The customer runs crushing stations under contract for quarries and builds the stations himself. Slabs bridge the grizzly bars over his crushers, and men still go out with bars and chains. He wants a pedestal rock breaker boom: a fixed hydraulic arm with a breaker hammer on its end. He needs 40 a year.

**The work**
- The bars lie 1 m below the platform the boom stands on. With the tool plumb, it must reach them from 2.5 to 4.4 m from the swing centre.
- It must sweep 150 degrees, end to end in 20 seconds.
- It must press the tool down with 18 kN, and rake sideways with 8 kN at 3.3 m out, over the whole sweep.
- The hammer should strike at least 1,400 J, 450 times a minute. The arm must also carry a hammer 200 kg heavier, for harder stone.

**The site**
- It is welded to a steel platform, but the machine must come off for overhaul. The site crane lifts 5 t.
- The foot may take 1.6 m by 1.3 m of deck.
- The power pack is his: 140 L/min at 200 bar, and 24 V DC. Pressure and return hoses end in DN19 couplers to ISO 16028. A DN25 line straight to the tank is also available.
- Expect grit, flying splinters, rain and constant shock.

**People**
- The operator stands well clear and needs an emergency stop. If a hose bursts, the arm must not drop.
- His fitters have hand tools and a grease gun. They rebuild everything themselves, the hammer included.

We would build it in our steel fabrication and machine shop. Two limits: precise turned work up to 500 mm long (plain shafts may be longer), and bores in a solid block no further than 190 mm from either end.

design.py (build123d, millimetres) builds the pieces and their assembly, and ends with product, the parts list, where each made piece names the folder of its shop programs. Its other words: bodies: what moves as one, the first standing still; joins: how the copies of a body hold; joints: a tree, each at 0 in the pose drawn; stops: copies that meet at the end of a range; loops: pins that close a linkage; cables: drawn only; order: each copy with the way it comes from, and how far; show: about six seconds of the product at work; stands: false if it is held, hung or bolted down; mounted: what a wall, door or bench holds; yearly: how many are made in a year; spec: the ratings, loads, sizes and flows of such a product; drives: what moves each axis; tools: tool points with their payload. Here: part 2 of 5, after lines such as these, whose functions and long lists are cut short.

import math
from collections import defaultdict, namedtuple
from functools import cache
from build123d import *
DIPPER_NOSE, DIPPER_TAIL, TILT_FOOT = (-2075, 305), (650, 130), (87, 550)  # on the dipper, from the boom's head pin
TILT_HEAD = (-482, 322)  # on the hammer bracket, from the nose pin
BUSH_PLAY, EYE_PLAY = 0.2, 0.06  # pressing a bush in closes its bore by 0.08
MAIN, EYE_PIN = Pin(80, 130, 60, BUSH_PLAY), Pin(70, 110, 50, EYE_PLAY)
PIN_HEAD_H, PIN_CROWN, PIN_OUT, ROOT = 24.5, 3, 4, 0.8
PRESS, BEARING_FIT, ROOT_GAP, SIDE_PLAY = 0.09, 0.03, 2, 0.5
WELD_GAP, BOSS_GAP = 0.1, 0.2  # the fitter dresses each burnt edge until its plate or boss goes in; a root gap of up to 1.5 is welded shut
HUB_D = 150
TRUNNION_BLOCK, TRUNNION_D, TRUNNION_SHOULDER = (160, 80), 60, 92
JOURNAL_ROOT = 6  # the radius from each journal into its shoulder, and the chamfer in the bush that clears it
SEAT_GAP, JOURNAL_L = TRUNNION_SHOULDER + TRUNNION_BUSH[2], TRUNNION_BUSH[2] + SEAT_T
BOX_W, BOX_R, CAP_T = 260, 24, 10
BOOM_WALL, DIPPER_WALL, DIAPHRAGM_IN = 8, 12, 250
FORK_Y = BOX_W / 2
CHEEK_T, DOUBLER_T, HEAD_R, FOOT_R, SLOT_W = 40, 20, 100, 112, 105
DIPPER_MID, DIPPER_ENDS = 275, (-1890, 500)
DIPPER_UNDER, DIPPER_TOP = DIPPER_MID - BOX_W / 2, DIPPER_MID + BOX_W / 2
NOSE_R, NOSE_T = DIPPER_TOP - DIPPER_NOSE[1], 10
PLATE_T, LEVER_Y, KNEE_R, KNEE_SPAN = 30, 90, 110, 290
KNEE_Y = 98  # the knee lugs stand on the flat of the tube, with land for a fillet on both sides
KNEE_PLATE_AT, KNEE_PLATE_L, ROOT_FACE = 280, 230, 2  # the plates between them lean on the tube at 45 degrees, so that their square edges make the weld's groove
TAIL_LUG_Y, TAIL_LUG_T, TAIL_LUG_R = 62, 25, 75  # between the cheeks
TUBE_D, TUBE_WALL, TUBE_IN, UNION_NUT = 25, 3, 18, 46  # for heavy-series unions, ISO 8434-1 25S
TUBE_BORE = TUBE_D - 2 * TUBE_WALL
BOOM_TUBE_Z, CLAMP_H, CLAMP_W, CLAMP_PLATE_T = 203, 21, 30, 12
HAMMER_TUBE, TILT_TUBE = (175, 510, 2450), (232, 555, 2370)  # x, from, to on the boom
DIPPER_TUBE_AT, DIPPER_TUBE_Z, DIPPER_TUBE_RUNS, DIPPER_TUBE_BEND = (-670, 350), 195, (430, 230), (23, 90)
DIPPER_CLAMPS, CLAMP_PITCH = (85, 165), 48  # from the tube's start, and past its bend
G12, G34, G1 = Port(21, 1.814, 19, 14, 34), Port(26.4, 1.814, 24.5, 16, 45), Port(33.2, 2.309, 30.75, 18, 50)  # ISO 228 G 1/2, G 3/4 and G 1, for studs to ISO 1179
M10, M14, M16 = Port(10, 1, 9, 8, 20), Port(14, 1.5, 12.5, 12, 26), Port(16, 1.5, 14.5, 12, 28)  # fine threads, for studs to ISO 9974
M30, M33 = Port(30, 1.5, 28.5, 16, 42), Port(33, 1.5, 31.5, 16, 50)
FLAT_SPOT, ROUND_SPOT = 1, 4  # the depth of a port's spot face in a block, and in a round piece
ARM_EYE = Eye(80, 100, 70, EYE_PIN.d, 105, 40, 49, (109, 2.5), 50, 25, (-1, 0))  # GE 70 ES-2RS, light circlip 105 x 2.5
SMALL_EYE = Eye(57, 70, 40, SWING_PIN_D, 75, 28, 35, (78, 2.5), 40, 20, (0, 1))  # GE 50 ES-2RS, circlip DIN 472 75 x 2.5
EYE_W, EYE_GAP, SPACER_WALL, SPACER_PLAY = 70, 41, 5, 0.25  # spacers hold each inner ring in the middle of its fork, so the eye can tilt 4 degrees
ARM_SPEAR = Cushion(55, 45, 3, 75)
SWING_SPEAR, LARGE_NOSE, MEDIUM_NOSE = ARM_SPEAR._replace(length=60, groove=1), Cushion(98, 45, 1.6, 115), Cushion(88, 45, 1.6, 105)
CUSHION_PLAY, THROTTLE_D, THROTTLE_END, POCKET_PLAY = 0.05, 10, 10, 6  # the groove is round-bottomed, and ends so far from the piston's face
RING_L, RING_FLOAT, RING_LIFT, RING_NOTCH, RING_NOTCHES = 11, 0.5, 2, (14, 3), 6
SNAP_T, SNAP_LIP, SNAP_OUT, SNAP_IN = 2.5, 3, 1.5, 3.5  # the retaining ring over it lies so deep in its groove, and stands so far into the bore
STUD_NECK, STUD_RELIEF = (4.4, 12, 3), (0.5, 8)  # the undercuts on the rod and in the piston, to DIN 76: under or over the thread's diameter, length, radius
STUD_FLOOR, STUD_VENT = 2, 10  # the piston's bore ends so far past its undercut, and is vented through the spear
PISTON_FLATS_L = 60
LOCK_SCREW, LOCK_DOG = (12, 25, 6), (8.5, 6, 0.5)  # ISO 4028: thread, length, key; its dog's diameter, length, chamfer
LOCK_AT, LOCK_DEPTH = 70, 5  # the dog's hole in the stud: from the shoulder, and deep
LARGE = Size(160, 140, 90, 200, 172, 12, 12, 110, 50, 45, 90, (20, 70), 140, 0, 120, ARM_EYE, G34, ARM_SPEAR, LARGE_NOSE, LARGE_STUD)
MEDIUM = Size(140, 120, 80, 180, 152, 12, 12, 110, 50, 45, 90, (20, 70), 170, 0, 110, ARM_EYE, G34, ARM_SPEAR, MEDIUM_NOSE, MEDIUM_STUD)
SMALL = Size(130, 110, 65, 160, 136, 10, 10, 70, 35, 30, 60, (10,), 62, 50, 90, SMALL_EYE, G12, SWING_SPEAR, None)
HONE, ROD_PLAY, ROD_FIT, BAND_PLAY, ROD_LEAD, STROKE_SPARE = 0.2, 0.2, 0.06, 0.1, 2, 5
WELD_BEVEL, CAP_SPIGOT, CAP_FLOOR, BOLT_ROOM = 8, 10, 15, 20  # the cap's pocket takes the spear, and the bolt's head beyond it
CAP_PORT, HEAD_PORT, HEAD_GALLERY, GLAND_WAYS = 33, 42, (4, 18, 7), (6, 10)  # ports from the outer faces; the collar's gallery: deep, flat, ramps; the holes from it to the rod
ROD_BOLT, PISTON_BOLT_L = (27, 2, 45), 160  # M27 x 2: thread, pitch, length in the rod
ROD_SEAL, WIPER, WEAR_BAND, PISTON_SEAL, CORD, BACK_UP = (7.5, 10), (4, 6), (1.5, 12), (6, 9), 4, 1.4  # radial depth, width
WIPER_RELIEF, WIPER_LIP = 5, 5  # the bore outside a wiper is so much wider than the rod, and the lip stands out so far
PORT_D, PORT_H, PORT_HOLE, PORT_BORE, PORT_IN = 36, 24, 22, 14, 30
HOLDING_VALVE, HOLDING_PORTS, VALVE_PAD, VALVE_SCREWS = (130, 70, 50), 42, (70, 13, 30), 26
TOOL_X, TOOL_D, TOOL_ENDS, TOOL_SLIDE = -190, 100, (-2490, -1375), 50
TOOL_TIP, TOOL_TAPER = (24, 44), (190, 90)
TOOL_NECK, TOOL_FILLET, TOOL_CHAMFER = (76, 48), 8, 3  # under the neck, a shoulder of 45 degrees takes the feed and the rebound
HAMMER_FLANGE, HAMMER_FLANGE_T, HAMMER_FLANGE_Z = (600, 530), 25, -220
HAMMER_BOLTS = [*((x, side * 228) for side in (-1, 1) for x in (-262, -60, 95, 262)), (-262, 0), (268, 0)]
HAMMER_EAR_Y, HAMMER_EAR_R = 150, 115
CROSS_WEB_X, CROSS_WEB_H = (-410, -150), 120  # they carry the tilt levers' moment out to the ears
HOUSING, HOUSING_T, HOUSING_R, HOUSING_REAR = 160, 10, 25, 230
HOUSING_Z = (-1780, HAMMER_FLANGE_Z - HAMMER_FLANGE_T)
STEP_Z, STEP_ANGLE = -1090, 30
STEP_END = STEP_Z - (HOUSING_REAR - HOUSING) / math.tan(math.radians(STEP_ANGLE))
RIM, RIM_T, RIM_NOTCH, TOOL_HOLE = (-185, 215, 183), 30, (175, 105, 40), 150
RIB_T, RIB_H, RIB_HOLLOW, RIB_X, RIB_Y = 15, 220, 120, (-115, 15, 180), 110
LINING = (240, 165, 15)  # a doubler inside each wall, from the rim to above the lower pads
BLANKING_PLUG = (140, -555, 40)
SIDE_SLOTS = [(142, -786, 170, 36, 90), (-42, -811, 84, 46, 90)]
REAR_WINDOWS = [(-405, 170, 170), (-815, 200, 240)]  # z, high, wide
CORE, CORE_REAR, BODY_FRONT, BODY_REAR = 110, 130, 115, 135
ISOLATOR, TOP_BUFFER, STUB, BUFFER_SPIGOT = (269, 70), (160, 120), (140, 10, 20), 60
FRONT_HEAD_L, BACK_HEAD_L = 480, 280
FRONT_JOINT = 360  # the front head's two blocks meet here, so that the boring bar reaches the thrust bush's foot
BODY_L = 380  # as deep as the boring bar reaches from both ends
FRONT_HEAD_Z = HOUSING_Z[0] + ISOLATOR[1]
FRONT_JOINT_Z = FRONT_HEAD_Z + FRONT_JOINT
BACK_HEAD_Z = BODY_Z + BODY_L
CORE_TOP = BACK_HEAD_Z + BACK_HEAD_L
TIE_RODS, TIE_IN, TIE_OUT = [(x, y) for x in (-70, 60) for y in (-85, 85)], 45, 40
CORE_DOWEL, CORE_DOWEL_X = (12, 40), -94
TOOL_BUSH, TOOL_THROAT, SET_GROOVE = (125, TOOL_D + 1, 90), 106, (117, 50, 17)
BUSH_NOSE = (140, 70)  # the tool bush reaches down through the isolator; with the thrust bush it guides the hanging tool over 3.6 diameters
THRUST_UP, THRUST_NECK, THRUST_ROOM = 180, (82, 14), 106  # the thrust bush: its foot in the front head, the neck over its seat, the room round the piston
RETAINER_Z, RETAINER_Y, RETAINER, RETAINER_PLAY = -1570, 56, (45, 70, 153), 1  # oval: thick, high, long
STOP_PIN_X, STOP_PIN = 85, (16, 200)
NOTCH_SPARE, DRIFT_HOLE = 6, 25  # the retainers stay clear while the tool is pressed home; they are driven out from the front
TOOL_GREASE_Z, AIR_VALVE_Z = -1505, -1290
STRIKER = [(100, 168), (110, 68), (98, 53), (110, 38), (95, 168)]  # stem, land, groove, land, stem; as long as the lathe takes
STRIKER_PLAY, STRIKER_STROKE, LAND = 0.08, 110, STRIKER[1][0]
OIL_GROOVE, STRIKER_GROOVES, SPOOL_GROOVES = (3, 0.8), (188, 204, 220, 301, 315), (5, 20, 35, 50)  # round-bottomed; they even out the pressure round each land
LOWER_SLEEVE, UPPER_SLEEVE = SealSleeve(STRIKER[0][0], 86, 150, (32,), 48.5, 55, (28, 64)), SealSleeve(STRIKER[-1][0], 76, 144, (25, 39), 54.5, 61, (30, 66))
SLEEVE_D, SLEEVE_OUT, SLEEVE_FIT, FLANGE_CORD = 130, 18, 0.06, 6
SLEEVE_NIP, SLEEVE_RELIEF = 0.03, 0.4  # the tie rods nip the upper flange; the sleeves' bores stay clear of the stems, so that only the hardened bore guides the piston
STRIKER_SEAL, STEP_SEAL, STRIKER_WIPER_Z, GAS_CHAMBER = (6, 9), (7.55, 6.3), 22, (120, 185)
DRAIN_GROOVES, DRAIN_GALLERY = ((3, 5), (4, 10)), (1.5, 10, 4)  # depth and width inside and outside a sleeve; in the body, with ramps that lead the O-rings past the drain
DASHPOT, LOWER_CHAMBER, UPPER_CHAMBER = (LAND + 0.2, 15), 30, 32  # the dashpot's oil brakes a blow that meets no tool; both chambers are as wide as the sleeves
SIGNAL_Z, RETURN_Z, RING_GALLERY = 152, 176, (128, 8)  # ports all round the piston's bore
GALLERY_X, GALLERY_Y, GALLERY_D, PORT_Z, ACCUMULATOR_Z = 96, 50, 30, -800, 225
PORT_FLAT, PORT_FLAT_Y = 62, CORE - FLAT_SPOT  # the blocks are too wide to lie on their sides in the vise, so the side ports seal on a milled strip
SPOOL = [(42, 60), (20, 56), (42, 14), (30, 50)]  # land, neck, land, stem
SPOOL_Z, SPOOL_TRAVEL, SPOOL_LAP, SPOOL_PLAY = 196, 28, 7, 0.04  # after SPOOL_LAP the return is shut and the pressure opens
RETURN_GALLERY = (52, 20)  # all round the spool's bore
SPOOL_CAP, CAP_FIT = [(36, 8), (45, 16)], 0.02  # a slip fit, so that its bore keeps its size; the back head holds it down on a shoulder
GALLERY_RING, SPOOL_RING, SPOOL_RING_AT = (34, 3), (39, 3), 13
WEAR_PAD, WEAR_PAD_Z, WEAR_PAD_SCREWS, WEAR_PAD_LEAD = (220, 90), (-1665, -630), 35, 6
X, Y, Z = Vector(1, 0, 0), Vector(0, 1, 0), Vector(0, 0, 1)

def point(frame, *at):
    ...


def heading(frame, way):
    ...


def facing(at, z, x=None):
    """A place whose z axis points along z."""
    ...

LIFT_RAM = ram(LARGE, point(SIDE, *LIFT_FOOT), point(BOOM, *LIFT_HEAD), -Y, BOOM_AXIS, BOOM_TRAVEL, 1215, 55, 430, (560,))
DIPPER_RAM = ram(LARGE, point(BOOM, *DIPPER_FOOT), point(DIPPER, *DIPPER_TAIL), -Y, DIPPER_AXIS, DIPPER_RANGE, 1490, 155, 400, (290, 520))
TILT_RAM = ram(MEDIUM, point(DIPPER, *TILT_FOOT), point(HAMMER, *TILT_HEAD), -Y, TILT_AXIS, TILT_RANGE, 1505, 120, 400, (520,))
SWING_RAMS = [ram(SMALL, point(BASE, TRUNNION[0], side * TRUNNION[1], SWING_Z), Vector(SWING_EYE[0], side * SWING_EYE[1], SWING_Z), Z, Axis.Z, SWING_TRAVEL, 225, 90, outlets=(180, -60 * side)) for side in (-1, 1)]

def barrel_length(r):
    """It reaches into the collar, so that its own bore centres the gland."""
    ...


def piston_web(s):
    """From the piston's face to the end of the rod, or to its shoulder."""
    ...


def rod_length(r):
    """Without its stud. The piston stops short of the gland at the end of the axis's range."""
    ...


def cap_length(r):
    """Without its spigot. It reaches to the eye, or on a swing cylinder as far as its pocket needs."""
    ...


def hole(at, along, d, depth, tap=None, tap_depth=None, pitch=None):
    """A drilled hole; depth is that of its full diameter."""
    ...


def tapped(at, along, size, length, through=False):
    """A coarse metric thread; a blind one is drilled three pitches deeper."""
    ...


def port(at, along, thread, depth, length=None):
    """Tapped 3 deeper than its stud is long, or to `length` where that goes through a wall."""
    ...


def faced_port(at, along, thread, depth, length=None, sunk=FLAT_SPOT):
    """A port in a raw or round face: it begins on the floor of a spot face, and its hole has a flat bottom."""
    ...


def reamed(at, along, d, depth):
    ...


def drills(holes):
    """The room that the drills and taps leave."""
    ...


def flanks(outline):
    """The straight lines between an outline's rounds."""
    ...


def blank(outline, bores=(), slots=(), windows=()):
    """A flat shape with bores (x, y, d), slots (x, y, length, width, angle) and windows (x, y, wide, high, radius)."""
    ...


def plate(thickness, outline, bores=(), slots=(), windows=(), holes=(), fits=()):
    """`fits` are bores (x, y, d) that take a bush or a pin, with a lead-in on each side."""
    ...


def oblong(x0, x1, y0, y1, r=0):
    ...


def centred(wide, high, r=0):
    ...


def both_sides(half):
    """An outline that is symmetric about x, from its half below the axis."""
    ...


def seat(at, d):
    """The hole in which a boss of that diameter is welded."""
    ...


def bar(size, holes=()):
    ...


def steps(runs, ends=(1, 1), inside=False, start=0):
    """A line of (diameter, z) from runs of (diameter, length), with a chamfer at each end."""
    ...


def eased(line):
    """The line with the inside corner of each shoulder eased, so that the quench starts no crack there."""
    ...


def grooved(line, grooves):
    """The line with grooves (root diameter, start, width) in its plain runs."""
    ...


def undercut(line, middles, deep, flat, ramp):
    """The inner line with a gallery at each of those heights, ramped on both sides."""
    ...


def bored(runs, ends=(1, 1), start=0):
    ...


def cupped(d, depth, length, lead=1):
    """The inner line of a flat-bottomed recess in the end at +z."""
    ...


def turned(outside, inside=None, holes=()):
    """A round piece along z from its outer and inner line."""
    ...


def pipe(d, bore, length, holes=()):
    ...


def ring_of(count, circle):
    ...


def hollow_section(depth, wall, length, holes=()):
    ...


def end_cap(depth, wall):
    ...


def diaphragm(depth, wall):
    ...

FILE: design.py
@cache
def make_hammer_tube():
    return pipe(TUBE_D, TUBE_BORE, HAMMER_TUBE[2] - HAMMER_TUBE[1])


@cache
def make_tilt_tube():
    return pipe(TUBE_D, TUBE_BORE, TILT_TUBE[2] - TILT_TUBE[1])


# ---------------------------------------------------------------- Dipper

NOSE = [(DIPPER_ENDS[0], DIPPER_UNDER, 0), (DIPPER_ENDS[0], DIPPER_TOP, 0), (*DIPPER_NOSE, NOSE_R)]
NOSE_WRAP_W = BOX_W - 2 * NOSE_T - 2 * WELD_GAP
NOSE_SHORT = 4  # the wrap's lower edge ends this far before the tube, for the weld
KNEE = [(0, 0, KNEE_R), (KNEE_SPAN, DIPPER_UNDER - 14, 0), (KNEE_SPAN, DIPPER_UNDER, 0), (-KNEE_SPAN, DIPPER_UNDER, 0), (-KNEE_SPAN, DIPPER_UNDER - 14, 0)]
TILT_LUG_HOLES = [hole((250, 507, PLATE_T), -Z, 35, PLATE_T + 3)]
CLAMP_POST_SIZE = (CLAMP_PITCH + 22, CLAMP_W, DIPPER_TUBE_Z - CLAMP_H - FORK_Y)
CLAMP_POST_HOLES = [tapped((side * CLAMP_PITCH / 2, 0, CLAMP_POST_SIZE[2]), -Z, 8, 20) for side in (-1, 1)]
CLEAT_SIZE, CLEAT_AT = (20, 45, 90), (-1050, 88)
CLEAT_HOLES = [hole((CLEAT_SIZE[0] / 2, 10, 20 + 25 * k), -X, 12, CLEAT_SIZE[0] + 3) for k in range(3)]


@cache
def make_dipper_tube():
    return hollow_section(BOX_W, DIPPER_WALL, DIPPER_ENDS[1] - DIPPER_ENDS[0])


@cache
def make_dipper_cap():
    return end_cap(BOX_W, DIPPER_WALL)


@cache
def make_dipper_diaphragm():
    return diaphragm(BOX_W, DIPPER_WALL)


@cache
def make_nose_side():
    return plate(NOSE_T, NOSE, [seat(DIPPER_NOSE, HUB_D)])


@cache
def make_nose_wrap():
    _, (start, top), (chin, end) = flanks(NOSE)
    end -= (end - chin).normalized() * NOSE_SHORT
    with BuildPart() as wrap:
        with BuildSketch():
            with BuildLine():
                Line(start, top)
                TangentArc(top, chin, tangent=-X)
                Line(chin, end)
                offset(amount=NOSE_T, side=Side.LEFT)
            make_face()
        extrude(amount=NOSE_WRAP_W, dir=Z)
    return wrap.part


@cache
def make_dipper_cheek():
    under, top = DIPPER_UNDER - 8, DIPPER_TOP + 15
    outline = [(-452, DIPPER_MID - 5, 26), (-305, under + 30, 30), (470, under - 70, -70), (*DIPPER_TAIL, 110), (520, top - 45, 45), (-292, top - 30, 30)]
    return plate(PLATE_T, outline, [seat(DIPPER_TAIL, EYE_PIN.head)], [(30, DIPPER_MID + 3, 520, 115, 0)])


@cache
def make_tail_lug():  # it holds the inner end of a tail boss
    root, half = DIPPER_ENDS[1] + CAP_T, (BOX_W - DIPPER_WALL) / 2
    return plate(TAIL_LUG_T, [(root, DIPPER_MID - half, 0), (*DIPPER_TAIL, TAIL_LUG_R), (root + 30, DIPPER_MID + half - 20, 0), (root, DIPPER_MID + half, 0)], [seat(DIPPER_TAIL, EYE_PIN.head)])


@cache
def make_knee_lug():
    return plate(PLATE_T, KNEE, [seat((0, 0), HUB_D)])


@cache
def make_knee_plate():
    with BuildPart() as piece:
        Box(KNEE_PLATE_L, 2 * (KNEE_Y - PLATE_T - WELD_GAP), CAP_T, align=(Align.MIN, Align.CENTER, Align.MIN))
        chamfer(piece.edges().group_by(Axis.Z)[-1].sort_by(Axis.X)[0], ROOT_FACE)
    return piece.part


@cache
def make_tilt_lug():
    outline = [(-20, DIPPER_TOP, 0), (470, DIPPER_TOP, 0), (470, DIPPER_TOP + 25, 0), (*TILT_FOOT, 90)]
    return plate(PLATE_T, outline, [seat(TILT_FOOT, EYE_PIN.head)], holes=TILT_LUG_HOLES)


@cache
def make_clamp_post():
    return bar(CLAMP_POST_SIZE, CLAMP_POST_HOLES)


@cache
def make_line_cleat():
    return bar(CLEAT_SIZE, CLEAT_HOLES)


def along_dipper_line(run):
    """The place on the dipper's oil tube so far past its bend, with x along the tube."""
    angle, radius = DIPPER_TUBE_BEND
    return Pos(DIPPER_TUBE_RUNS[0], radius) * Rot(0, 0, angle) * Pos(run, -radius)


@cache
def make_dipper_line():
    with BuildPart() as line:
        with BuildLine():
            straight = Line((0, 0), (DIPPER_TUBE_RUNS[0], 0))
            bend = JernArc(straight @ 1, straight % 1, DIPPER_TUBE_BEND[1], DIPPER_TUBE_BEND[0])
            Line(bend @ 1, along_dipper_line(DIPPER_TUBE_RUNS[1]).position)
        with BuildSketch(Plane.YZ):
            Circle(TUBE_D / 2)
            Circle(TUBE_BORE / 2, mode=Mode.SUBTRACT)
        sweep()
    return line.part


# ---------------------------------------------------------------- Cylinders

def barrel_holes(r):
    """Only a cylinder without a nose has its head port on the barrel."""
    s = r.size
    return [] if s.nose else [hole((0, s.tube / 2, barrel_length(r) - s.lap - PORT_IN), -Y, PORT_HOLE, 16)]


def barrel(r):
    return pipe(r.size.tube, r.size.bore + HONE, barrel_length(r), barrel_holes(r))


ROD_HOLES = [hole((0, 0, 0), Z, 25, ROD_BOLT[2] + 14, ROD_BOLT[0], ROD_BOLT[2] + 6, ROD_BOLT[1])]


def rod(r):
    return turned(steps([(r.size.rod - ROD_PLAY, rod_length(r))], (ROD_LEAD, ROD_LEAD)), holes=ROD_HOLES)


def stud_line(stud):
    chamfer = STUD_NECK[0] / 2
    return steps([(stud.d, stud.length - STUD_NECK[1])], (chamfer, chamfer), start=-stud.length)


def dog_hole(stud):  # drilled at assembly, through a bush in the tightened piston
    return hole((0, stud.d / 2, -LOCK_AT), -Y, LOCK_DOG[0], LOCK_DEPTH)


def studded_rod(r):
    """Its shoulder lies on z = 0, with the stud's neck rounded into it."""
    s = r.size
    body = turned([*stud_line(s.stud), (s.stud.d - STUD_NECK[0], 0), *steps([(s.rod - ROD_PLAY, rod_length(r))], (ROD_LEAD, ROD_LEAD))], holes=[dog_hole(s.stud)])
    with BuildPart() as piece:
        add(body)
        shoulder = piece.edges().filter_by(GeomType.CIRCLE).filter_by_position(Axis.Z, -0.1, 0.1)
        fillet(shoulder.sort_by(SortBy.RADIUS)[0], STUD_NECK[2])
    return piece.part


SNAP_GROOVE = SNAP_T + 0.15
RING_SEAT = SNAP_LIP + SNAP_T + RING_LIFT + RING_L


def cushion_ring_lines(c):
    """Its sealing face lies on z = 0; the cone in its mouth centres it on the spear or nose."""
    return steps([(c.seat - 2 * RING_FLOAT, RING_L)], (0.5, 0.5)), [*bored([(c.d, RING_L - RING_NOTCH[1] - 0.5)], (0.5, 0)), (c.d + 4, RING_L)]


def cushion_ring(c):
    """The notches let the oil by while it lies on its retaining ring."""
    body = turned(*cushion_ring_lines(c))
    with BuildPart() as ring:
        add(body)
        with BuildSketch(Plane.XY.offset(RING_L)):
            with PolarLocations(c.d / 2, RING_NOTCHES):
                Rectangle(c.seat - c.d, RING_NOTCH[0])
        extrude(amount=-RING_NOTCH[1], mode=Mode.SUBTRACT)
    return ring.part


def cap_lines(r):
    """Its spigot backs the weld's groove and stops the piston. Inside are the spear's pocket and the seat of the cushion ring."""
    s, length = r.size, cap_length(r)
    end = length + CAP_SPIGOT
    outside = steps([(s.tube, length)], (6, WELD_BEVEL)) + steps([(s.bore - 0.2, CAP_SPIGOT)], (0, 1), start=length)
    pocket = bored([(s.spear.d + POCKET_PLAY, end - RING_SEAT - CAP_FLOOR), (s.spear.seat, RING_SEAT)], (0, 0.5), CAP_FLOOR)
    return outside, [(0, 0), (0, CAP_FLOOR), *grooved(pocket, [(s.spear.seat + 2 * SNAP_OUT, end - SNAP_LIP - SNAP_GROOVE, SNAP_GROOVE)])]


def cap_port(s):
    return faced_port((0, s.tube / 2, CAP_PORT), -Y, s.port, (s.tube - s.spear.d) / 2 + 2, sunk=ROUND_SPOT)


def cap(r):
    return turned(*cap_lines(r), [cap_port(r.size)])


def collar_lines(s):
    """It is bored to its barrel and put on hot as far as its shoulder, so that it backs the wall round the cushion, and is welded at its bevelled mouth."""
    inside = bored([(s.tube, s.lap), (s.bore + HONE, s.collar - s.lap)], (4, 3))
    return steps([(s.head, s.collar)], (6, 1)), undercut(inside, [s.collar - HEAD_PORT], *HEAD_GALLERY) if s.nose else inside


def head_port(s):
    wall = (s.head - s.bore) / 2
    return faced_port((0, s.head / 2, s.collar - HEAD_PORT), -Y, s.port, wall + 10, wall + 1, ROUND_SPOT)


def collar_holes(s):
    return [tapped((x, y, s.collar), -Z, s.screw, 2 * s.screw + 6) for x, y in ring_of(s.screws, s.circle)] + ([head_port(s)] if s.nose else [])


def cord_groove(cord):
    """Depth and width; it squeezes an O-ring by a fifth."""
    return 0.8 * cord, 1.35 * cord


CORD_GROOVE = cord_groove(CORD)
CORD_AT, ROD_SEAL_AT, WIPER_IN, WIPER_GROOVE = 10, 28, 3, WIPER[1] + 0.5


def gland_lines(s):
    """Outside are O-rings with back-up rings, one on each side of the collar's gallery where it has one.
    Inside, from the inner end: the cushion ring's seat and the nose's pocket; guide, rod seal, wiper and the relief for its lip."""
    length = s.spigot + s.flange
    outside = grooved(steps([(s.bore + HONE - 0.1, s.spigot), (s.head, s.flange)], (1, 2)), [(s.bore + HONE - 2 * CORD_GROOVE[0], z, CORD_GROOVE[1] + BACK_UP) for z in s.cords])
    runs, grooves = [], [(s.rod + 2 * ROD_SEAL[0], length - ROD_SEAL_AT, ROD_SEAL[1] + 1)]
    if s.nose:
        runs = [(s.nose.seat, RING_SEAT), (s.nose.d + POCKET_PLAY, s.nose.length + POCKET_PLAY - RING_SEAT)]
        grooves.append((s.nose.seat + 2 * SNAP_OUT, SNAP_LIP, SNAP_GROOVE))
    guide = length - sum(run for _, run in runs) - WIPER_IN - WIPER_GROOVE
    return outside, grooved(bored([*runs, (s.rod, guide), (s.rod + 2 * WIPER[0], WIPER_GROOVE), (s.rod + WIPER_RELIEF, WIPER_IN)], (0.5, 0.5)), grooves)


def gland_holes(s):
    screws = [hole((x, y, s.spigot + s.flange), -Z, s.screw + 1, s.flange + 2) for x, y in ring_of(s.screws, s.circle)]
    count, d = GLAND_WAYS
    return screws + [hole((x, y, s.nose.length), Vector(-x, -y).normalized(), d, (s.bore - s.nose.d) / 2) for x, y in ring_of(count, s.bore + HONE) if s.nose]


def piston_grooves(s):
    """Start, depth and width of the grooves: two wear bands, and the seal, which keeps the head cushion's pressure close to the collar."""
    seal = s.piston - 10 - PISTON_SEAL[1]
    return [(7, *WEAR_BAND), (seal - 6 - WEAR_BAND[1], *WEAR_BAND), (seal, *PISTON_SEAL)]


def piston_waist(s):
    """Diameter, start and length."""
    return s.bore - 20, 26, s.piston - 70


def flats_middle(s):
    _, start, length = piston_waist(s)
    return start + length / 2


def piston_lines(s):
    """Spear, body, and nose or stop tube; a long body has a waist. It slips over the rod, and seals on it with an O-ring between two back-up rings.
    Behind the rod's seat is the bolt's hole, or the stud's thread with its undercut."""
    front, web = (s.nose.d - CUSHION_PLAY, s.nose.length) if s.nose else (s.rod + 22, s.hub), piston_web(s)
    outside = steps([(s.spear.d - CUSHION_PLAY, s.spear.length)], (2, 0), start=-s.spear.length) + steps([(s.bore - 0.4, s.piston)]) + steps([front], (0, 1), start=s.piston)
    grooves = [(s.bore + HONE - BAND_PLAY - 2 * deep, start, wide) for start, deep, wide in piston_grooves(s)]
    if s.nose:
        grooves.append(piston_waist(s))
    rod_seat = (s.rod - ROD_PLAY + ROD_FIT, s.piston + front[1] - web)
    if s.stud:
        runs = [(s.stud.d - s.stud.pitch, STUD_FLOOR), (s.stud.d + STUD_RELIEF[0], STUD_RELIEF[1]), (s.stud.d, s.stud.length)]
        floor = web - sum(run for _, run in runs)
        inside = [(0, -s.spear.length), (0, floor), *bored(runs, (0, 1), floor), *bored([rod_seat], (0, 1), web)]
    else:
        inside = bored([(ROD_BOLT[0] + 1, s.spear.length + web), rod_seat], (0.5, 1), -s.spear.length)
    return grooved(outside, grooves), grooved(inside, [(s.rod + 2 * CORD_GROOVE[0], web + CORD_AT, CORD_GROOVE[1] + 2 * BACK_UP)])


def piston_holes(s):
    """The lock screw's thread, and a vent through the spear, so that no pressure is trapped behind the stud."""
    if not s.stud:
        return []
    return [tapped((0, s.stud.flats / 2, s.stud.shoulder - LOCK_AT), -Y, LOCK_SCREW[0], (s.stud.flats - s.stud.d + s.stud.pitch) / 2, through=True),
            hole((0, 0, -s.spear.length), Z, STUD_VENT, s.spear.length + s.stud.shoulder - s.stud.length)]


def plungers(s):
    """Spear and nose, each with the z of its root and of its tip."""
    return [(s.spear, 0, -s.spear.length)] + ([(s.nose, s.piston, s.piston + s.nose.length)] if s.nose else [])


def throttles(s):
    """The axis of each throttle groove, from before the tip to past its end."""
    axes = []
    for c, root, tip in plungers(s):
        end = Vector(0, (c.d - CUSHION_PLAY + THROTTLE_D) / 2, root + math.copysign(THROTTLE_END, tip - root))
        start = Vector(0, end.Y - c.groove, tip)
        way = (end - start).normalized()
        axes.append((start - way * THROTTLE_D, end + way * 2))
    return axes


def piston(s):
    body = turned(*piston_lines(s), piston_holes(s))
    with BuildPart() as piece:
        add(body)
        for start, end in throttles(s):
            with BuildSketch(Plane(start, X, end - start)):
                Circle(THROTTLE_D / 2)
            extrude(amount=(end - start).length, mode=Mode.SUBTRACT)
        if s.stud:
            with BuildSketch(Plane.XY.offset(flats_middle(s))):
                Circle(s.bore / 2)
                Rectangle(s.tube, s.stud.flats, mode=Mode.SUBTRACT)
            extrude(amount=PISTON_FLATS_L / 2, both=True, mode=Mode.SUBTRACT)
    return piece.part


def eye_outline(e):
    return [(0, 0, e.r), (e.neck, -e.foot / 2, 0), (e.neck, e.foot / 2, 0)]


def eye_bore(e):
    """Shoulder, bearing seat and circlip groove."""
    shoulder, groove, fit = (EYE_W - e.ring) / 2, e.clip[1] + 0.15, e.seat - BEARING_FIT
    return bored([(e.seat - 10, shoulder), (fit, e.ring), (e.clip[0], groove), (fit, shoulder - groove)])


def eye_holes(e):
    out = Vector(e.greased)
    return [port(out * e.r + Z * EYE_W / 2, -out, M14, e.r - e.seat / 2 + 3)]


def eye(e):
    shape, room, drilled = blank(eye_outline(e)), turned(eye_bore(e)), drills(eye_holes(e))
    with BuildPart() as piece:
        extrude(shape, amount=EYE_W, dir=Z)
        add([room, *drilled], mode=Mode.SUBTRACT)
    return piece.part


def socket_lines(s):
    """The rod is piloted in its cup, whose mouth is bevelled for the weld."""
    bevel = (s.socket - s.rod) // 2 - 3
    return steps([(s.socket, s.eye.socket)], (2, 1)), cupped(s.rod, s.eye.cup, s.eye.socket, bevel)


def eye_spacer_lines(e):
    length = EYE_GAP - e.ball / 2 - SPACER_PLAY
    return steps([(e.pin + 2 * SPACER_WALL, length)], (0.5, 0.5)), bored([(e.pin + 2 * SPACER_PLAY, length)])


@cache
def make_lift_barrel():
    return barrel(LIFT_RAM)


@cache
def make_lift_rod():
    return studded_rod(LIFT_RAM)


@cache
def make_dipper_barrel():
    return barrel(DIPPER_RAM)


@cache
def make_dipper_rod():
    return studded_rod(DIPPER_RAM)


@cache
def make_tilt_barrel():
    return barrel(TILT_RAM)


@cache
def make_tilt_rod():
    return studded_rod(TILT_RAM)


@cache
def make_swing_barrel():
    return barrel(SWING_RAMS[0])


@cache
def make_swing_rod():
    return rod(SWING_RAMS[0])


@cache
def make_lift_cap():
    return cap(LIFT_RAM)


@cache
def make_large_cap():
    return cap(DIPPER_RAM)


@cache
def make_large_collar():
    return turned(*collar_lines(LARGE), collar_holes(LARGE))


@cache
def make_large_gland():
    return turned(*gland_lines(LARGE), gland_holes(LARGE))


@cache
def make_large_piston():
    return piston(LARGE)


@cache
def make_medium_cap():
    return cap(TILT_RAM)


@cache
def make_medium_collar():
    return turned(*collar_lines(MEDIUM), collar_holes(MEDIUM))


@cache
def make_medium_gland():
    return turned(*gland_lines(MEDIUM), gland_holes(MEDIUM))


@cache
def make_medium_piston():
    return piston(MEDIUM)


@cache
def make_small_cap():
    return cap(SWING_RAMS[0])


@cache
def make_small_collar():
    return turned(*collar_lines(SMALL), collar_holes(SMALL))


@cache
def make_small_gland():
    return turned(*gland_lines(SMALL), gland_holes(SMALL))


@cache
def make_small_piston():
    return piston(SMALL)


@cache
def make_cap_cushion_ring():
    return cushion_ring(ARM_SPEAR)


@cache
def make_large_cushion_ring():
    return cushion_ring(LARGE_NOSE)


@cache
def make_medium_cushion_ring():
    return cushion_ring(MEDIUM_NOSE)


@cache
def make_arm_eye():
    return eye(ARM_EYE)


@cache
def make_arm_rod_socket():
    return turned(*socket_lines(LARGE))


@cache
def make_tilt_rod_socket():
    return turned(*socket_lines(MEDIUM))


@cache
def make_arm_eye_spacer():
    return turned(*eye_spacer_lines(ARM_EYE))


@cache
def make_small_eye():
    return eye(SMALL_EYE)


@cache
def make_small_rod_socket():
    return turned(*socket_lines(SMALL))


@cache
def make_small_eye_spacer():
    return turned(*eye_spacer_lines(SMALL_EYE))


PORT_BOSS_LINES = steps([(PORT_HOLE - 1, 6), (PORT_D, PORT_H)], (0.5, 1), start=-6), bored([(PORT_BORE, PORT_H + 6)], (0, 0), -6)
PORT_BOSS_HOLES = [port((0, 0, PORT_H), -Z, G12, 20)]
VALVE_PAD_HOLES = [tapped((side * VALVE_SCREWS, VALVE_PAD[1], VALVE_PAD[2] / 2), -Y, 8, 11) for side in (-1, 1)]
TRUNNION_BORE = seat((0, 0), SMALL.tube)
TRUNNION_END = TRUNNION_SHOULDER + JOURNAL_L + PIN_OUT
JOURNAL_LINE = steps([(TRUNNION_D - BUSH_PLAY, JOURNAL_L + PIN_OUT)], (0, 2), start=TRUNNION_SHOULDER)
JOURNALS = [facing((0, 0, TRUNNION_BLOCK[1] / 2), Y * side, X) for side in (-1, 1)]

TRUNNION_HOLES = [h for at in JOURNALS for h in (port(point(at, 0, 0, TRUNNION_END), heading(at, -Z), M14, JOURNAL_L / 2 + PIN_OUT + 4),
                                                 hole(point(at, TRUNNION_D / 2, 0, TRUNNION_SHOULDER + JOURNAL_L / 2), -X, 6, TRUNNION_D / 2))]


@cache
def make_port_boss():
    return turned(*PORT_BOSS_LINES, PORT_BOSS_HOLES)


@cache
def make_valve_pad():
    drilled = drills(VALVE_PAD_HOLES)
    with BuildPart() as pad:
        with BuildSketch():
            Rectangle(VALVE_PAD[0], 2 * VALVE_PAD[1])
            with Locations((0, -LARGE.tube / 2)):
                Circle(LARGE.tube / 2, mode=Mode.SUBTRACT)
        extrude(amount=VALVE_PAD[2])
        add(drilled, mode=Mode.SUBTRACT)
    return pad.part


def trunnion_outline(reach):
    """A ring round the barrel, with a square stub for each journal."""
    half, stub, r = TRUNNION_BLOCK[0] / 2, TRUNNION_BLOCK[1] / 2, 35
    corner = [(half + 10 - r, r - half, r), (stub, -half, 0), (stub, -reach, 0)]
    return both_sides([(-x, y, r) for x, y, r in corner] + corner[::-1])


@cache
def make_trunnion_block():  # both journals are turned on it and greased through their ends
    ring, journal, drilled = plate(TRUNNION_BLOCK[1], trunnion_outline(TRUNNION_SHOULDER), fits=[TRUNNION_BORE]), turned(JOURNAL_LINE), drills(TRUNNION_HOLES)
    with BuildPart() as piece:
        add([ring, *(journal.moved(at) for at in JOURNALS)])
        roots = piece.edges().filter_by(GeomType.CIRCLE).filter_by(lambda edge: math.isclose(abs(edge.arc_center.Y), TRUNNION_SHOULDER))
        fillet(roots, JOURNAL_ROOT)
        add(drilled, mode=Mode.SUBTRACT)
    return piece.part


# ---------------------------------------------------------------- Hammer bracket

DECK = HAMMER_FLANGE_Z + HAMMER_FLANGE_T
HAMMER_FLANGE_HOLES = [hole((x, y, HAMMER_FLANGE_T), -Z, 22, HAMMER_FLANGE_T + 3) for x, y in HAMMER_BOLTS]
STUB_L = HAMMER_FLANGE_Z - CORE_TOP - TOP_BUFFER[1] - STUB[2]
EAR_RIB_X = (-370, -15)


@cache
def make_bracket_flange():
    return plate(HAMMER_FLANGE_T, centred(*HAMMER_FLANGE, 12), [(0, 0, 40)], holes=HAMMER_FLANGE_HOLES)


@cache
def make_hammer_ear():
    return plate(PLATE_T, [(-455, DECK, 0), (58, DECK, 0), (0, 0, HAMMER_EAR_R), (-440, -100, 15)], [seat((0, 0), MAIN.head)])


@cache
def make_ear_doubler():
    return plate(PLATE_T, [(0, 0, 86), (-215, -28, 28)], [seat((0, 0), MAIN.head)])


@cache
def make_ear_rib():
    return plate(DOUBLER_T, [(0, 0, 0), (75, 0, 0), (75, 14, 0), (16, 85, 0), (0, 85, 0)])


@cache
def make_tilt_lever():
    (front, rear), step = CROSS_WEB_X, DECK + CROSS_WEB_H + ROOT_GAP
    outline = [(front + PLATE_T, DECK, 0), (rear, DECK, 0), (rear - 60, 10, 60), (*TILT_HEAD, 80), (front - 100, step + 5, -100), (front, step, 0), (front + PLATE_T, step, 0)]
    return plate(PLATE_T, outline, [seat(TILT_HEAD, EYE_PIN.head)])


@cache
def make_cross_web():  # its lower corners clear the ears' welds and drain the bracket
    half, snipe = HAMMER_EAR_Y - WELD_GAP, 15
    return plate(PLATE_T, both_sides([(0, snipe - half, 0), (snipe, -half, 0), (CROSS_WEB_H, -half, 0)]))


@cache
def make_buffer_stub():
    return pipe(STUB[0], STUB[0] - 2 * STUB[1], STUB_L)


@cache
def make_buffer_plate():
    with BuildPart() as disc:
        with BuildSketch():
            Circle(TOP_BUFFER[0] / 2 + 5)
            Circle(BUFFER_SPIGOT / 2, mode=Mode.SUBTRACT)
        extrude(amount=STUB[2])
    return disc.part


# ---------------------------------------------------------------- Hammer housing

HOUSING_IN = HOUSING - HOUSING_T
HEEL = RIM[1] - 10
HOUSING_EDGE = [(HEEL, HOUSING_Z[0], 0), (HEEL, HOUSING_Z[0] + 55, 0), (HOUSING, HOUSING_Z[0] + 110, 0), (HOUSING, STEP_END, 0), (HOUSING_REAR, STEP_Z, 0), (HOUSING_REAR, HOUSING_Z[1], 0)]
HOUSING_HOLES = [*(hole((side * STOP_PIN_X, -HOUSING, RETAINER_Z), Y, 32, HOUSING_T + 3) for side in (-1, 1)),
                 hole((-HOUSING, -RETAINER_Y, RETAINER_Z), X, DRIFT_HOLE, HOUSING_T + 3)]
REAR_W = 2 * (HOUSING_IN - WELD_GAP)
REAR_SLOTS = [(RETAINER_Z, side * RETAINER_Y, RETAINER[1] + 8, RETAINER[0] + 8, 0) for side in (-1, 1)]
REAR_BORES = [(TOOL_GREASE_Z, 0, 28)]


@cache
def make_near_housing():
    side = blank([(-HOUSING, HOUSING_Z[0], 0), *HOUSING_EDGE, (-HOUSING, HOUSING_Z[1], 0)], [BLANKING_PLUG], SIDE_SLOTS)
    drilled = drills(HOUSING_HOLES)
    with BuildPart() as half:
        with BuildSketch(Plane.XY.offset(HOUSING_Z[0])):
            with BuildLine():
                FilletPolyline((HOUSING_REAR, -HOUSING_IN), (-HOUSING_IN, -HOUSING_IN), (-HOUSING_IN, 0), radius=HOUSING_R)
                offset(amount=HOUSING_T, side=Side.LEFT)
            make_face()
        extrude(amount=HOUSING_Z[1] - HOUSING_Z[0], dir=Z)
        extrude(Plane.XZ * side, amount=HOUSING, dir=-Y, mode=Mode.INTERSECT)
        add(drilled, mode=Mode.SUBTRACT)
    return half.part


@cache
def make_far_housing():
    near = make_near_housing()
    with BuildPart() as half:
        add(near)
        mirror(about=Plane.XZ, mode=Mode.REPLACE)
    return half.part


@cache
def make_housing_back():
    line = [(HOUSING - HOUSING_T / 2, HOUSING_Z[0]), (HOUSING - HOUSING_T / 2, STEP_END), (HOUSING_REAR - HOUSING_T / 2, STEP_Z), (HOUSING_REAR - HOUSING_T / 2, HOUSING_Z[1])]
    face = blank(oblong(*HOUSING_Z, -REAR_W / 2, REAR_W / 2), REAR_BORES, REAR_SLOTS, [(z, 0, high, wide, 20) for z, high, wide in REAR_WINDOWS])
    with BuildPart() as back:
        with BuildSketch(Plane.XZ):
            with BuildLine():
                FilletPolyline(*line, radius=HOUSING_R + HOUSING_T / 2)
            trace(line_width=HOUSING_T)
        extrude(amount=REAR_W / 2, both=True)
        extrude(Plane.ZY * face, amount=HOUSING_REAR, dir=X, mode=Mode.INTERSECT)
    return back.part


@cache
def make_housing_flange():
    opening = ((HOUSING_REAR - HOUSING) / 2, 0, HOUSING_REAR + HOUSING - 2 * HOUSING_T, 2 * HOUSING_IN, HOUSING_R)
    return plate(HAMMER_FLANGE_T, centred(*HAMMER_FLANGE, 12), windows=[opening], holes=HAMMER_FLANGE_HOLES)


@cache
def make_housing_rim():
    (front, rear, half), (floor, wide, hollow), r = RIM, RIM_NOTCH, 25
    outline = both_sides([(front + r, r - half, r), (rear - r, r - half, r), (rear - r, -wide - r - 15, r), (floor + hollow, hollow - wide, -hollow)])
    return plate(RIM_T, outline, [(0, 0, TOOL_HOLE)])


@cache
def make_housing_doubler():
    return plate(LINING[2], centred(*LINING[:2], 10))


def rib(out):
    return plate(RIB_T, [(0, 0, 0), (0, -RIB_H, 0), (16, -RIB_H, 0), (22 + RIB_HOLLOW, 30 - RIB_H, -RIB_HOLLOW), (out, -50, 0), (out, 0, 0)])


@cache
def make_side_rib():
    return rib(95)


@cache
def make_rear_rib():
    return rib(60)


# ---------------------------------------------------------------- Hammer core
# Pressure always stands on the piston's lower face (1,650 mm2) and lifts it against the nitrogen (16.5 bar cold, on 7,090 mm2).
# At a lift of 95 the lower land uncovers the signal port, the spool rises, and pressure reaches the upper face (2,410 mm2) too.
# Oil and gas throw the piston (31 kg) onto the tool, which it meets at a lift of 20. Below a lift of 35 its groove vents the signal port,
# and pressure on the spool's shoulder puts the spool back. On 110 L/min that gives about 1,600 J at 500 blows a minute and 130 bar.
# The return has a ring gallery at the spool and a line of its own to the tank; against its 14 bar, cocking ends at 150 bar cold and 175 warm.
# What leaks past the step seals is drained to return ahead of the cups. The room over the tool draws its air through a check valve.

def block(length, front, rear, bore, holes, sockets=()):
    """`sockets` are flat-bottomed holes (x, y, z, d, depth) from the upper face or, with z = 0, from the lower one."""
    room, drilled = turned(bore), drills(holes)
    with BuildPart() as piece:
        with Locations((-front, 0, 0)):
            Box(front + rear, 2 * CORE, length, align=(Align.MIN, Align.CENTER, Align.MIN))
        add([room, *drilled], mode=Mode.SUBTRACT)
        for x, y, z, d, depth in sockets:
            with Locations(facing((x, y, z), Z if z else -Z)):
                Hole(d / 2, depth)
    return piece.part


def pad_places(rear, z):
    """The four faces of a head, each with z outward and y upward."""
    return [facing(way * out + Z * z, way, Z.cross(way)) for way, out in ((X, rear), (Y, CORE), (-X, CORE), (-Y, CORE))]


def pad_holes(rear, z):
    return [tapped(point(at, side * WEAR_PAD_SCREWS, 0, 0), heading(at, -Z), 10, 22) for at in pad_places(rear, z) for side in (-1, 1)]


def tie_holes(length):
    return [hole((x, y, z), way, 25, length / 2 + 2) for x, y in TIE_RODS for z, way in ((0, Z), (length, -Z))]


def dowel_hole(z, way):
    return reamed((CORE_DOWEL_X, 0, z), way, CORE_DOWEL[0], CORE_DOWEL[1] / 2 + 2)


RETAINER_UP, THRUST_TOP = RETAINER_Z - FRONT_HEAD_Z, FRONT_HEAD_L - SLEEVE_OUT
SET_PIN = (-(SET_GROOVE[0] + STOP_PIN[0] + 1) / 2, SET_GROOVE[1] + SET_GROOVE[2] / 2)  # it lies in the tool bush's groove
FRONT_HEAD_BORE = bored([(TOOL_BUSH[0], TOOL_BUSH[2]), (TOOL_THROAT, THRUST_UP - TOOL_BUSH[2]), (TOOL_BUSH[0], FRONT_JOINT - THRUST_UP)])
UPPER_HEAD_L = FRONT_HEAD_L - FRONT_JOINT
UPPER_HEAD_BORE = bored([(TOOL_BUSH[0], UPPER_HEAD_L - SLEEVE_OUT), (LOWER_SLEEVE.flange, SLEEVE_OUT)])
RETAINER_SLOT = [size + RETAINER_PLAY for size in RETAINER[:2]]
TOOL_GREASE_PORT, AIR_PORT = (faced_port((CORE, 0, z), -X, M14, 52) for z in (TOOL_GREASE_Z - FRONT_HEAD_Z, AIR_VALVE_Z - FRONT_JOINT_Z))
FRONT_HEAD_HOLES = [
    *(hole((x, b * CORE, z), -Y * b, STOP_PIN[0], CORE + 2) for x, z in [(-STOP_PIN_X, RETAINER_UP), (STOP_PIN_X, RETAINER_UP), SET_PIN] for b in (-1, 1)),
    *(tapped((x, y, FRONT_JOINT), -Z, 24, TIE_IN + 6) for x, y in TIE_RODS),
    TOOL_GREASE_PORT, dowel_hole(FRONT_JOINT, -Z), *pad_holes(CORE, WEAR_PAD_Z[0] - FRONT_HEAD_Z)]
UPPER_HEAD_HOLES = [*tie_holes(UPPER_HEAD_L), AIR_PORT, dowel_hole(0, Z), dowel_hole(UPPER_HEAD_L, -Z)]

SLEEVES_IN = (LOWER_SLEEVE.length - SLEEVE_OUT, UPPER_SLEEVE.length - SLEEVE_OUT)
LANDS_Z = (SLEEVES_IN[0] + LOWER_CHAMBER, BODY_L - SLEEVES_IN[1] - UPPER_CHAMBER)
DRAINS_Z = (LOWER_SLEEVE.drain - SLEEVE_OUT, BODY_L + SLEEVE_OUT - UPPER_SLEEVE.drain)
BODY_BORE = grooved(undercut(bored([(SLEEVE_D, LANDS_Z[0]), (LAND, LANDS_Z[1] - LANDS_Z[0]), (SLEEVE_D, BODY_L - LANDS_Z[1])], (2, 2)), DRAINS_Z, *DRAIN_GALLERY),
                    [(RING_GALLERY[0], z - RING_GALLERY[1] / 2, RING_GALLERY[1]) for z in (SIGNAL_Z, RETURN_Z)])
NECK_Z, CAP_Z = (SPOOL_Z + SPOOL[0][1], SPOOL_Z + SPOOL[0][1] + SPOOL[1][1]), BODY_L - SPOOL_CAP[0][1] - SPOOL_CAP[1][1]
FEED_Z, INLET_Z, RETURN_EDGE = LANDS_Z[0] - LOWER_CHAMBER / 2, NECK_Z[1] + SPOOL_LAP + M30.drill / 2, NECK_Z[0] + SPOOL_LAP
SPOOL_BORE = (GALLERY_X, 0, BODY_L, SPOOL[0][0], BODY_L - SPOOL_Z)
SPOOL_RECESS = (GALLERY_X, 0, BODY_L, SPOOL[0][0] - 6, BODY_L - SPOOL_Z + 3)  # lets the signal under the seated spool
FACE_SEAT = (GALLERY_RING[0] + 2 * GALLERY_RING[1], cord_groove(GALLERY_RING[1])[0])
RING_SEATS = [(GALLERY_X, side * GALLERY_Y, BODY_L, *FACE_SEAT) for side in (-1, 1)]
CAP_SEAT, CAP_LEAD = (GALLERY_X, 0, BODY_L, *SPOOL_CAP[1]), 1
BODY_SOCKETS = [SPOOL_BORE, SPOOL_RECESS, CAP_SEAT, *RING_SEATS]
BODY_PLUGGED = [
    faced_port((BODY_REAR, -GALLERY_Y, FEED_Z), -X, M30, BODY_REAR - 20),  # pressure to the lower chamber
    faced_port((BODY_REAR, GALLERY_Y, RETURN_Z), -X, M16, BODY_REAR - 37),  # the piston's groove to return
    faced_port((BODY_REAR, 0, SIGNAL_Z), -X, M16, BODY_REAR - 60),  # signal port to the spool's underside
    faced_port((BODY_REAR, 0, (NECK_Z[0] + SPOOL_TRAVEL + NECK_Z[1]) / 2), -X, M30, BODY_REAR - 60, 28),  # the spool's neck to the upper chamber
    port((GALLERY_X, -PORT_FLAT_Y, INLET_Z), Y, M30, CORE - 8),  # pressure to the spool's neck
    port((GALLERY_X, PORT_FLAT_Y, RETURN_EDGE - M30.d / 2), -Y, M30, CORE - 12),  # the spool's gallery to return
    port((GALLERY_X, -PORT_FLAT_Y, CAP_Z + 3), Y, M10, CORE - 14),  # pressure on the spool's shoulder
    *(faced_port((BODY_REAR, GALLERY_Y, z), -X, M10, BODY_REAR - 34) for z in DRAINS_Z)]  # each sleeve's drain to return
ACCUMULATOR_PORT = faced_port((BODY_REAR, -GALLERY_Y, ACCUMULATOR_Z), -X, M33, BODY_REAR - GALLERY_X - 4)
BODY_HOLES = [
    *tie_holes(BODY_L), dowel_hole(0, Z), dowel_hole(BODY_L, -Z),
    hole((GALLERY_X, -GALLERY_Y, BODY_L), -Z, GALLERY_D, BODY_L - FEED_Z), hole((GALLERY_X, GALLERY_Y, BODY_L), -Z, GALLERY_D, BODY_L - DRAINS_Z[0]),
    hole((GALLERY_X, 0, BODY_L), -Z, 22, BODY_L - SIGNAL_Z + 6),
    ACCUMULATOR_PORT, *BODY_PLUGGED]

GAS_PORT = port((SIDE_SLOTS[1][0], -PORT_FLAT_Y, SIDE_SLOTS[1][1] - BACK_HEAD_Z), Y, M14, 80)
HOSE_PORTS = [faced_port((CORE_REAR, side * GALLERY_Y, PORT_Z - BACK_HEAD_Z), -X, G34, CORE_REAR - GALLERY_X - 2) for side in (1, -1)]
BACK_HEAD_BORE = bored([(UPPER_SLEEVE.flange, SLEEVE_OUT - SLEEVE_NIP), (GAS_CHAMBER[0], GAS_CHAMBER[1] - SLEEVE_OUT + SLEEVE_NIP)], (1.5, 0))
STEM_POCKET = (GALLERY_X, 0, 0, SPOOL[-1][0] + 2, SPOOL_Z + sum(length for _, length in SPOOL) + SPOOL_TRAVEL - BODY_L)  # its floor stops the spool
DRAIN_Z = 36
BACK_HEAD_PLUGGED = [port((GALLERY_X, PORT_FLAT_Y, DRAIN_Z), -Y, M16, CORE + 4)]  # drains the pocket to return
BACK_HEAD_HOLES = [
    *tie_holes(BACK_HEAD_L), dowel_hole(0, Z),
    tapped((0, 0, BACK_HEAD_L), -Z, 24, 45),  # for the eye bolt that lifts the core
    *(hole((GALLERY_X, side * GALLERY_Y, 0), Z, 25, PORT_Z - BACK_HEAD_Z + 8) for side in (-1, 1)),
    hole((GALLERY_X, 0, 0), Z, M16.drill, DRAIN_Z + 4),
    *HOSE_PORTS, GAS_PORT, *BACK_HEAD_PLUGGED, *pad_holes(CORE_REAR, WEAR_PAD_Z[1] - BACK_HEAD_Z)]


@cache
def make_front_head():
    head = block(FRONT_JOINT, CORE, CORE, FRONT_HEAD_BORE, FRONT_HEAD_HOLES)
    with BuildPart() as piece:
        add(head)
        with BuildSketch(Plane.YZ):
            with Locations((-RETAINER_Y, RETAINER_UP), (RETAINER_Y, RETAINER_UP)):
                SlotOverall(*RETAINER_SLOT[::-1], rotation=90)
        extrude(amount=CORE, both=True, mode=Mode.SUBTRACT)
    return piece.part


@cache
def make_upper_front_head():
    return block(UPPER_HEAD_L, CORE, CORE, UPPER_HEAD_BORE, UPPER_HEAD_HOLES)


@cache
def make_hammer_body():
    body, cap_r = block(BODY_L, BODY_FRONT, BODY_REAR, BODY_BORE, BODY_HOLES, BODY_SOCKETS), SPOOL_CAP[1][0] / 2
    with BuildPart() as piece:
        add(body)
        with Locations((GALLERY_X, 0, RETURN_EDGE - RETURN_GALLERY[1] / 2)):
            Cylinder(RETURN_GALLERY[0] / 2, RETURN_GALLERY[1], mode=Mode.SUBTRACT)
        with Locations((GALLERY_X, 0, BODY_L - CAP_LEAD / 2)):
            Cone(cap_r, cap_r + CAP_LEAD, CAP_LEAD, mode=Mode.SUBTRACT)
        with Locations((BODY_REAR, -CORE, BODY_L / 2), (BODY_REAR, CORE, BODY_L / 2)):
            Box(2 * PORT_FLAT, 2 * FLAT_SPOT, BODY_L, mode=Mode.SUBTRACT)
    return piece.part


@cache
def make_back_head():
    head = block(BACK_HEAD_L, CORE, CORE_REAR, BACK_HEAD_BORE, BACK_HEAD_HOLES, [STEM_POCKET])
    with BuildPart() as piece:
        add(head)
        with Locations((0, -CORE), (0, CORE)):
            Box(2 * CORE_REAR, 2 * FLAT_SPOT, 2 * PORT_FLAT, mode=Mode.SUBTRACT)
    return piece.part


STRIKER_LINE = eased(steps([(d - STRIKER_PLAY, length) for d, length in STRIKER], (3, 3)))
SPOOL_LINE = eased(steps([(d - SPOOL_PLAY, length) for d, length in SPOOL], (0.5, 0.5)))
SPOOL_RING_GROOVE, CAP_RING_Z = cord_groove(SPOOL_RING[1]), BODY_L - CAP_Z - FACE_SEAT[1]
SPOOL_CAP_LINES = (  # one O-ring round it keeps the pressure in, and one in its top the return
    eased(grooved(steps([SPOOL_CAP[0], (SPOOL_CAP[1][0] - CAP_FIT, SPOOL_CAP[1][1])], (1, 0.5)), [(SPOOL_CAP[1][0] - 2 * SPOOL_RING_GROOVE[0], SPOOL_RING_AT, SPOOL_RING_GROOVE[1])])),
    [*bored([(SPOOL[-1][0], CAP_RING_Z)], (0.5, 0.3)), (FACE_SEAT[0] - 2 * ROOT, CAP_RING_Z), (FACE_SEAT[0], CAP_RING_Z + ROOT), (FACE_SEAT[0], BODY_L - CAP_Z)])
TOOL_BUSH_LINES = (eased(grooved(steps([BUSH_NOSE, (TOOL_BUSH[0] + PRESS, TOOL_BUSH[2])], (4, 2), start=-BUSH_NOSE[1]), [SET_GROOVE])),
                   bored([(TOOL_BUSH[1], BUSH_NOSE[1] + TOOL_BUSH[2])], (3, 3), -BUSH_NOSE[1]))
THRUST_L, THRUST_FOOT = THRUST_TOP - THRUST_UP, FRONT_HEAD_Z + THRUST_UP
THRUST_PORTS, THRUST_GROOVE = (TOOL_GREASE_Z - THRUST_FOOT, AIR_VALVE_Z - THRUST_FOOT), (TOOL_BUSH[0] - 5, 12)
# The seat is the cone on which the tool's shoulder lies when the tool is pressed home
THRUST_CONE = [(d, TOOL_ENDS[1] + TOOL_SLIDE - TOOL_NECK[1] - THRUST_FOOT + (TOOL_D - d) / 2) for d in (TOOL_BUSH[1], THRUST_NECK[0])]
THRUST_BUSH_LINES = (
    eased(grooved(steps([(TOOL_BUSH[0] + PRESS, THRUST_L)], (2, 1)), [(THRUST_GROOVE[0], z - THRUST_GROOVE[1] / 2, THRUST_GROOVE[1]) for z in THRUST_PORTS])),
    [(TOOL_BUSH[1] + 6, 0), (TOOL_BUSH[1], 3), *THRUST_CONE, (THRUST_NECK[0], THRUST_CONE[1][1] + THRUST_NECK[1]), (THRUST_ROOM - 4, THRUST_CONE[1][1] + THRUST_NECK[1]),
     (THRUST_ROOM, THRUST_CONE[1][1] + THRUST_NECK[1] + 2), (THRUST_ROOM, THRUST_L - 1), (THRUST_ROOM + 2, THRUST_L)])
THRUST_BUSH_HOLES = [hole((side * TOOL_BUSH[0] / 2, 0, z), -X * side, 8, 16) for z in THRUST_PORTS for side in (-1, 1)]
RETAINER_FLAT, RETAINER_LEAD = RETAINER[1] - RETAINER[0], 2
TIE_L, TIE_THREAD, TIE_SHANK = TIE_IN + UPPER_HEAD_L + BODY_L + BACK_HEAD_L + TIE_OUT, 70, 22


def sleeve_lines(s):
    """Inside are the U-cups, the drain groove and the step seal, outside the O-rings and the drain's way round. Its flange is clamped between the body and a head.
    The lower sleeve also has the wiper and the dashpot, and the upper one an O-ring round its flange that keeps the gas in."""
    outer, bore = steps([(s.flange - SLEEVE_FIT, SLEEVE_OUT), (SLEEVE_D - SLEEVE_FIT, s.length - SLEEVE_OUT)]), s.stem + SLEEVE_RELIEF
    cords = [(SLEEVE_D - 2 * CORD_GROOVE[0], z, CORD_GROOVE[1]) for z in s.cords]
    if s is LOWER_SLEEVE:
        floor = s.length - DASHPOT[1]
        inner = bored([(s.stem + WIPER_RELIEF, STRIKER_WIPER_Z), (s.stem + 2 * WIPER[0], WIPER_GROOVE), (bore, floor - STRIKER_WIPER_Z - WIPER_GROOVE)]) + bored([DASHPOT], (0, 1), floor)
    else:
        inner = bored([(bore, s.length)])
        cords.append((s.flange - 2 * CORD_GROOVE[0], FLANGE_CORD, CORD_GROOVE[1]))
    (deep, wide), (outer_deep, outer_wide) = DRAIN_GROOVES
    cups = [(s.stem + 2 * STRIKER_SEAL[0], z, STRIKER_SEAL[1] + 1) for z in s.cups]
    return (grooved(outer, [*cords, (SLEEVE_D - 2 * outer_deep, s.drain - outer_wide / 2, outer_wide)]),
            grooved(inner, [*cups, (s.stem + 2 * deep, s.drain - wide / 2, wide), (s.stem + 2 * STEP_SEAL[0], s.step, STEP_SEAL[1])]))


def sleeve_holes(s):
    return [hole((x, y, s.drain), Vector(-x, -y).normalized(), 4, (SLEEVE_D - s.stem) / 2) for x, y in ring_of(4, SLEEVE_D)]


def oil_grooved(line, grooves):
    shaft, land = turned(line), max(d for d, _ in line)
    with BuildPart() as piece:
        add(shaft)
        with Locations(*((0, 0, z) for z in grooves)):
            Torus((land + OIL_GROOVE[0]) / 2 - OIL_GROOVE[1], OIL_GROOVE[0] / 2, mode=Mode.SUBTRACT)
    return piece.part


@cache
def make_hammer_piston():
    return oil_grooved(STRIKER_LINE, STRIKER_GROOVES)


@cache
def make_lower_sleeve():
    return turned(*sleeve_lines(LOWER_SLEEVE), sleeve_holes(LOWER_SLEEVE))


@cache
def make_upper_sleeve():
    return turned(*sleeve_lines(UPPER_SLEEVE), sleeve_holes(UPPER_SLEEVE))


@cache
def make_valve_spool():
    return oil_grooved(SPOOL_LINE, SPOOL_GROOVES)


@cache
def make_spool_cap():
    return turned(*SPOOL_CAP_LINES)


@cache
def make_tool_bush():
    return turned(*TOOL_BUSH_LINES)


@cache
def make_thrust_bush():
    return turned(*THRUST_BUSH_LINES, THRUST_BUSH_HOLES)


@cache
def make_tool_retainer():
    with BuildPart() as retainer:
        with BuildSketch():
            SlotCenterToCenter(RETAINER_FLAT, RETAINER[0])
        extrude(amount=RETAINER[2])
        chamfer(retainer.edges().filter_by(Axis.Z, reverse=True), RETAINER_LEAD)
    return retainer.part


@cache
def make_tie_rod():
    return turned(steps([(24, TIE_THREAD), (TIE_SHANK, TIE_L - 2 * TIE_THREAD), (24, TIE_THREAD)], (0, 0)))


TOOL_L = TOOL_ENDS[1] - TOOL_ENDS[0]
NOTCH_L, NOTCH_R = RETAINER_FLAT + TOOL_SLIDE + NOTCH_SPARE, RETAINER[0] / 2 + 0.1
NOTCH_Z = RETAINER_Z - TOOL_ENDS[0] + (RETAINER_FLAT - NOTCH_L) / 2
SHOULDER_Z = TOOL_L - TOOL_NECK[1]
NECK_ROOT = SHOULDER_Z + (TOOL_D - TOOL_NECK[0]) / 2


@cache
def make_tool():
    with BuildPart() as tool:
        with BuildSketch(Plane.XZ) as section:
            neck = TOOL_NECK[0] / 2
            Polygon((0, 0), (TOOL_D / 2, 0), (TOOL_D / 2, SHOULDER_Z), (neck, NECK_ROOT), (neck, TOOL_L - TOOL_CHAMFER), (neck - TOOL_CHAMFER, TOOL_L), (0, TOOL_L), align=None)
            fillet(section.vertices().sort_by_distance((neck, NECK_ROOT))[0], TOOL_FILLET)
        revolve(axis=Axis.Z)
        for plane, tip, taper in zip((Plane.XZ, Plane.YZ), TOOL_TIP, TOOL_TAPER):
            with BuildSketch(plane):
                Polygon((tip / 2, 0), (TOOL_D / 2, 0), (TOOL_D / 2, taper), align=None)
                mirror(about=Plane.YZ)
            extrude(amount=TOOL_D / 2, both=True, mode=Mode.SUBTRACT)
        with BuildSketch(Plane.YZ):
            with Locations((-RETAINER_Y, NOTCH_Z), (RETAINER_Y, NOTCH_Z)):
                SlotCenterToCenter(NOTCH_L, 2 * NOTCH_R, rotation=90)
        extrude(amount=TOOL_D / 2, both=True, mode=Mode.SUBTRACT)
    return tool.part


WEAR_PAD_T, REAR_PAD_T = HOUSING_IN - CORE - SIDE_PLAY, HOUSING_REAR - HOUSING_T - CORE_REAR - SIDE_PLAY
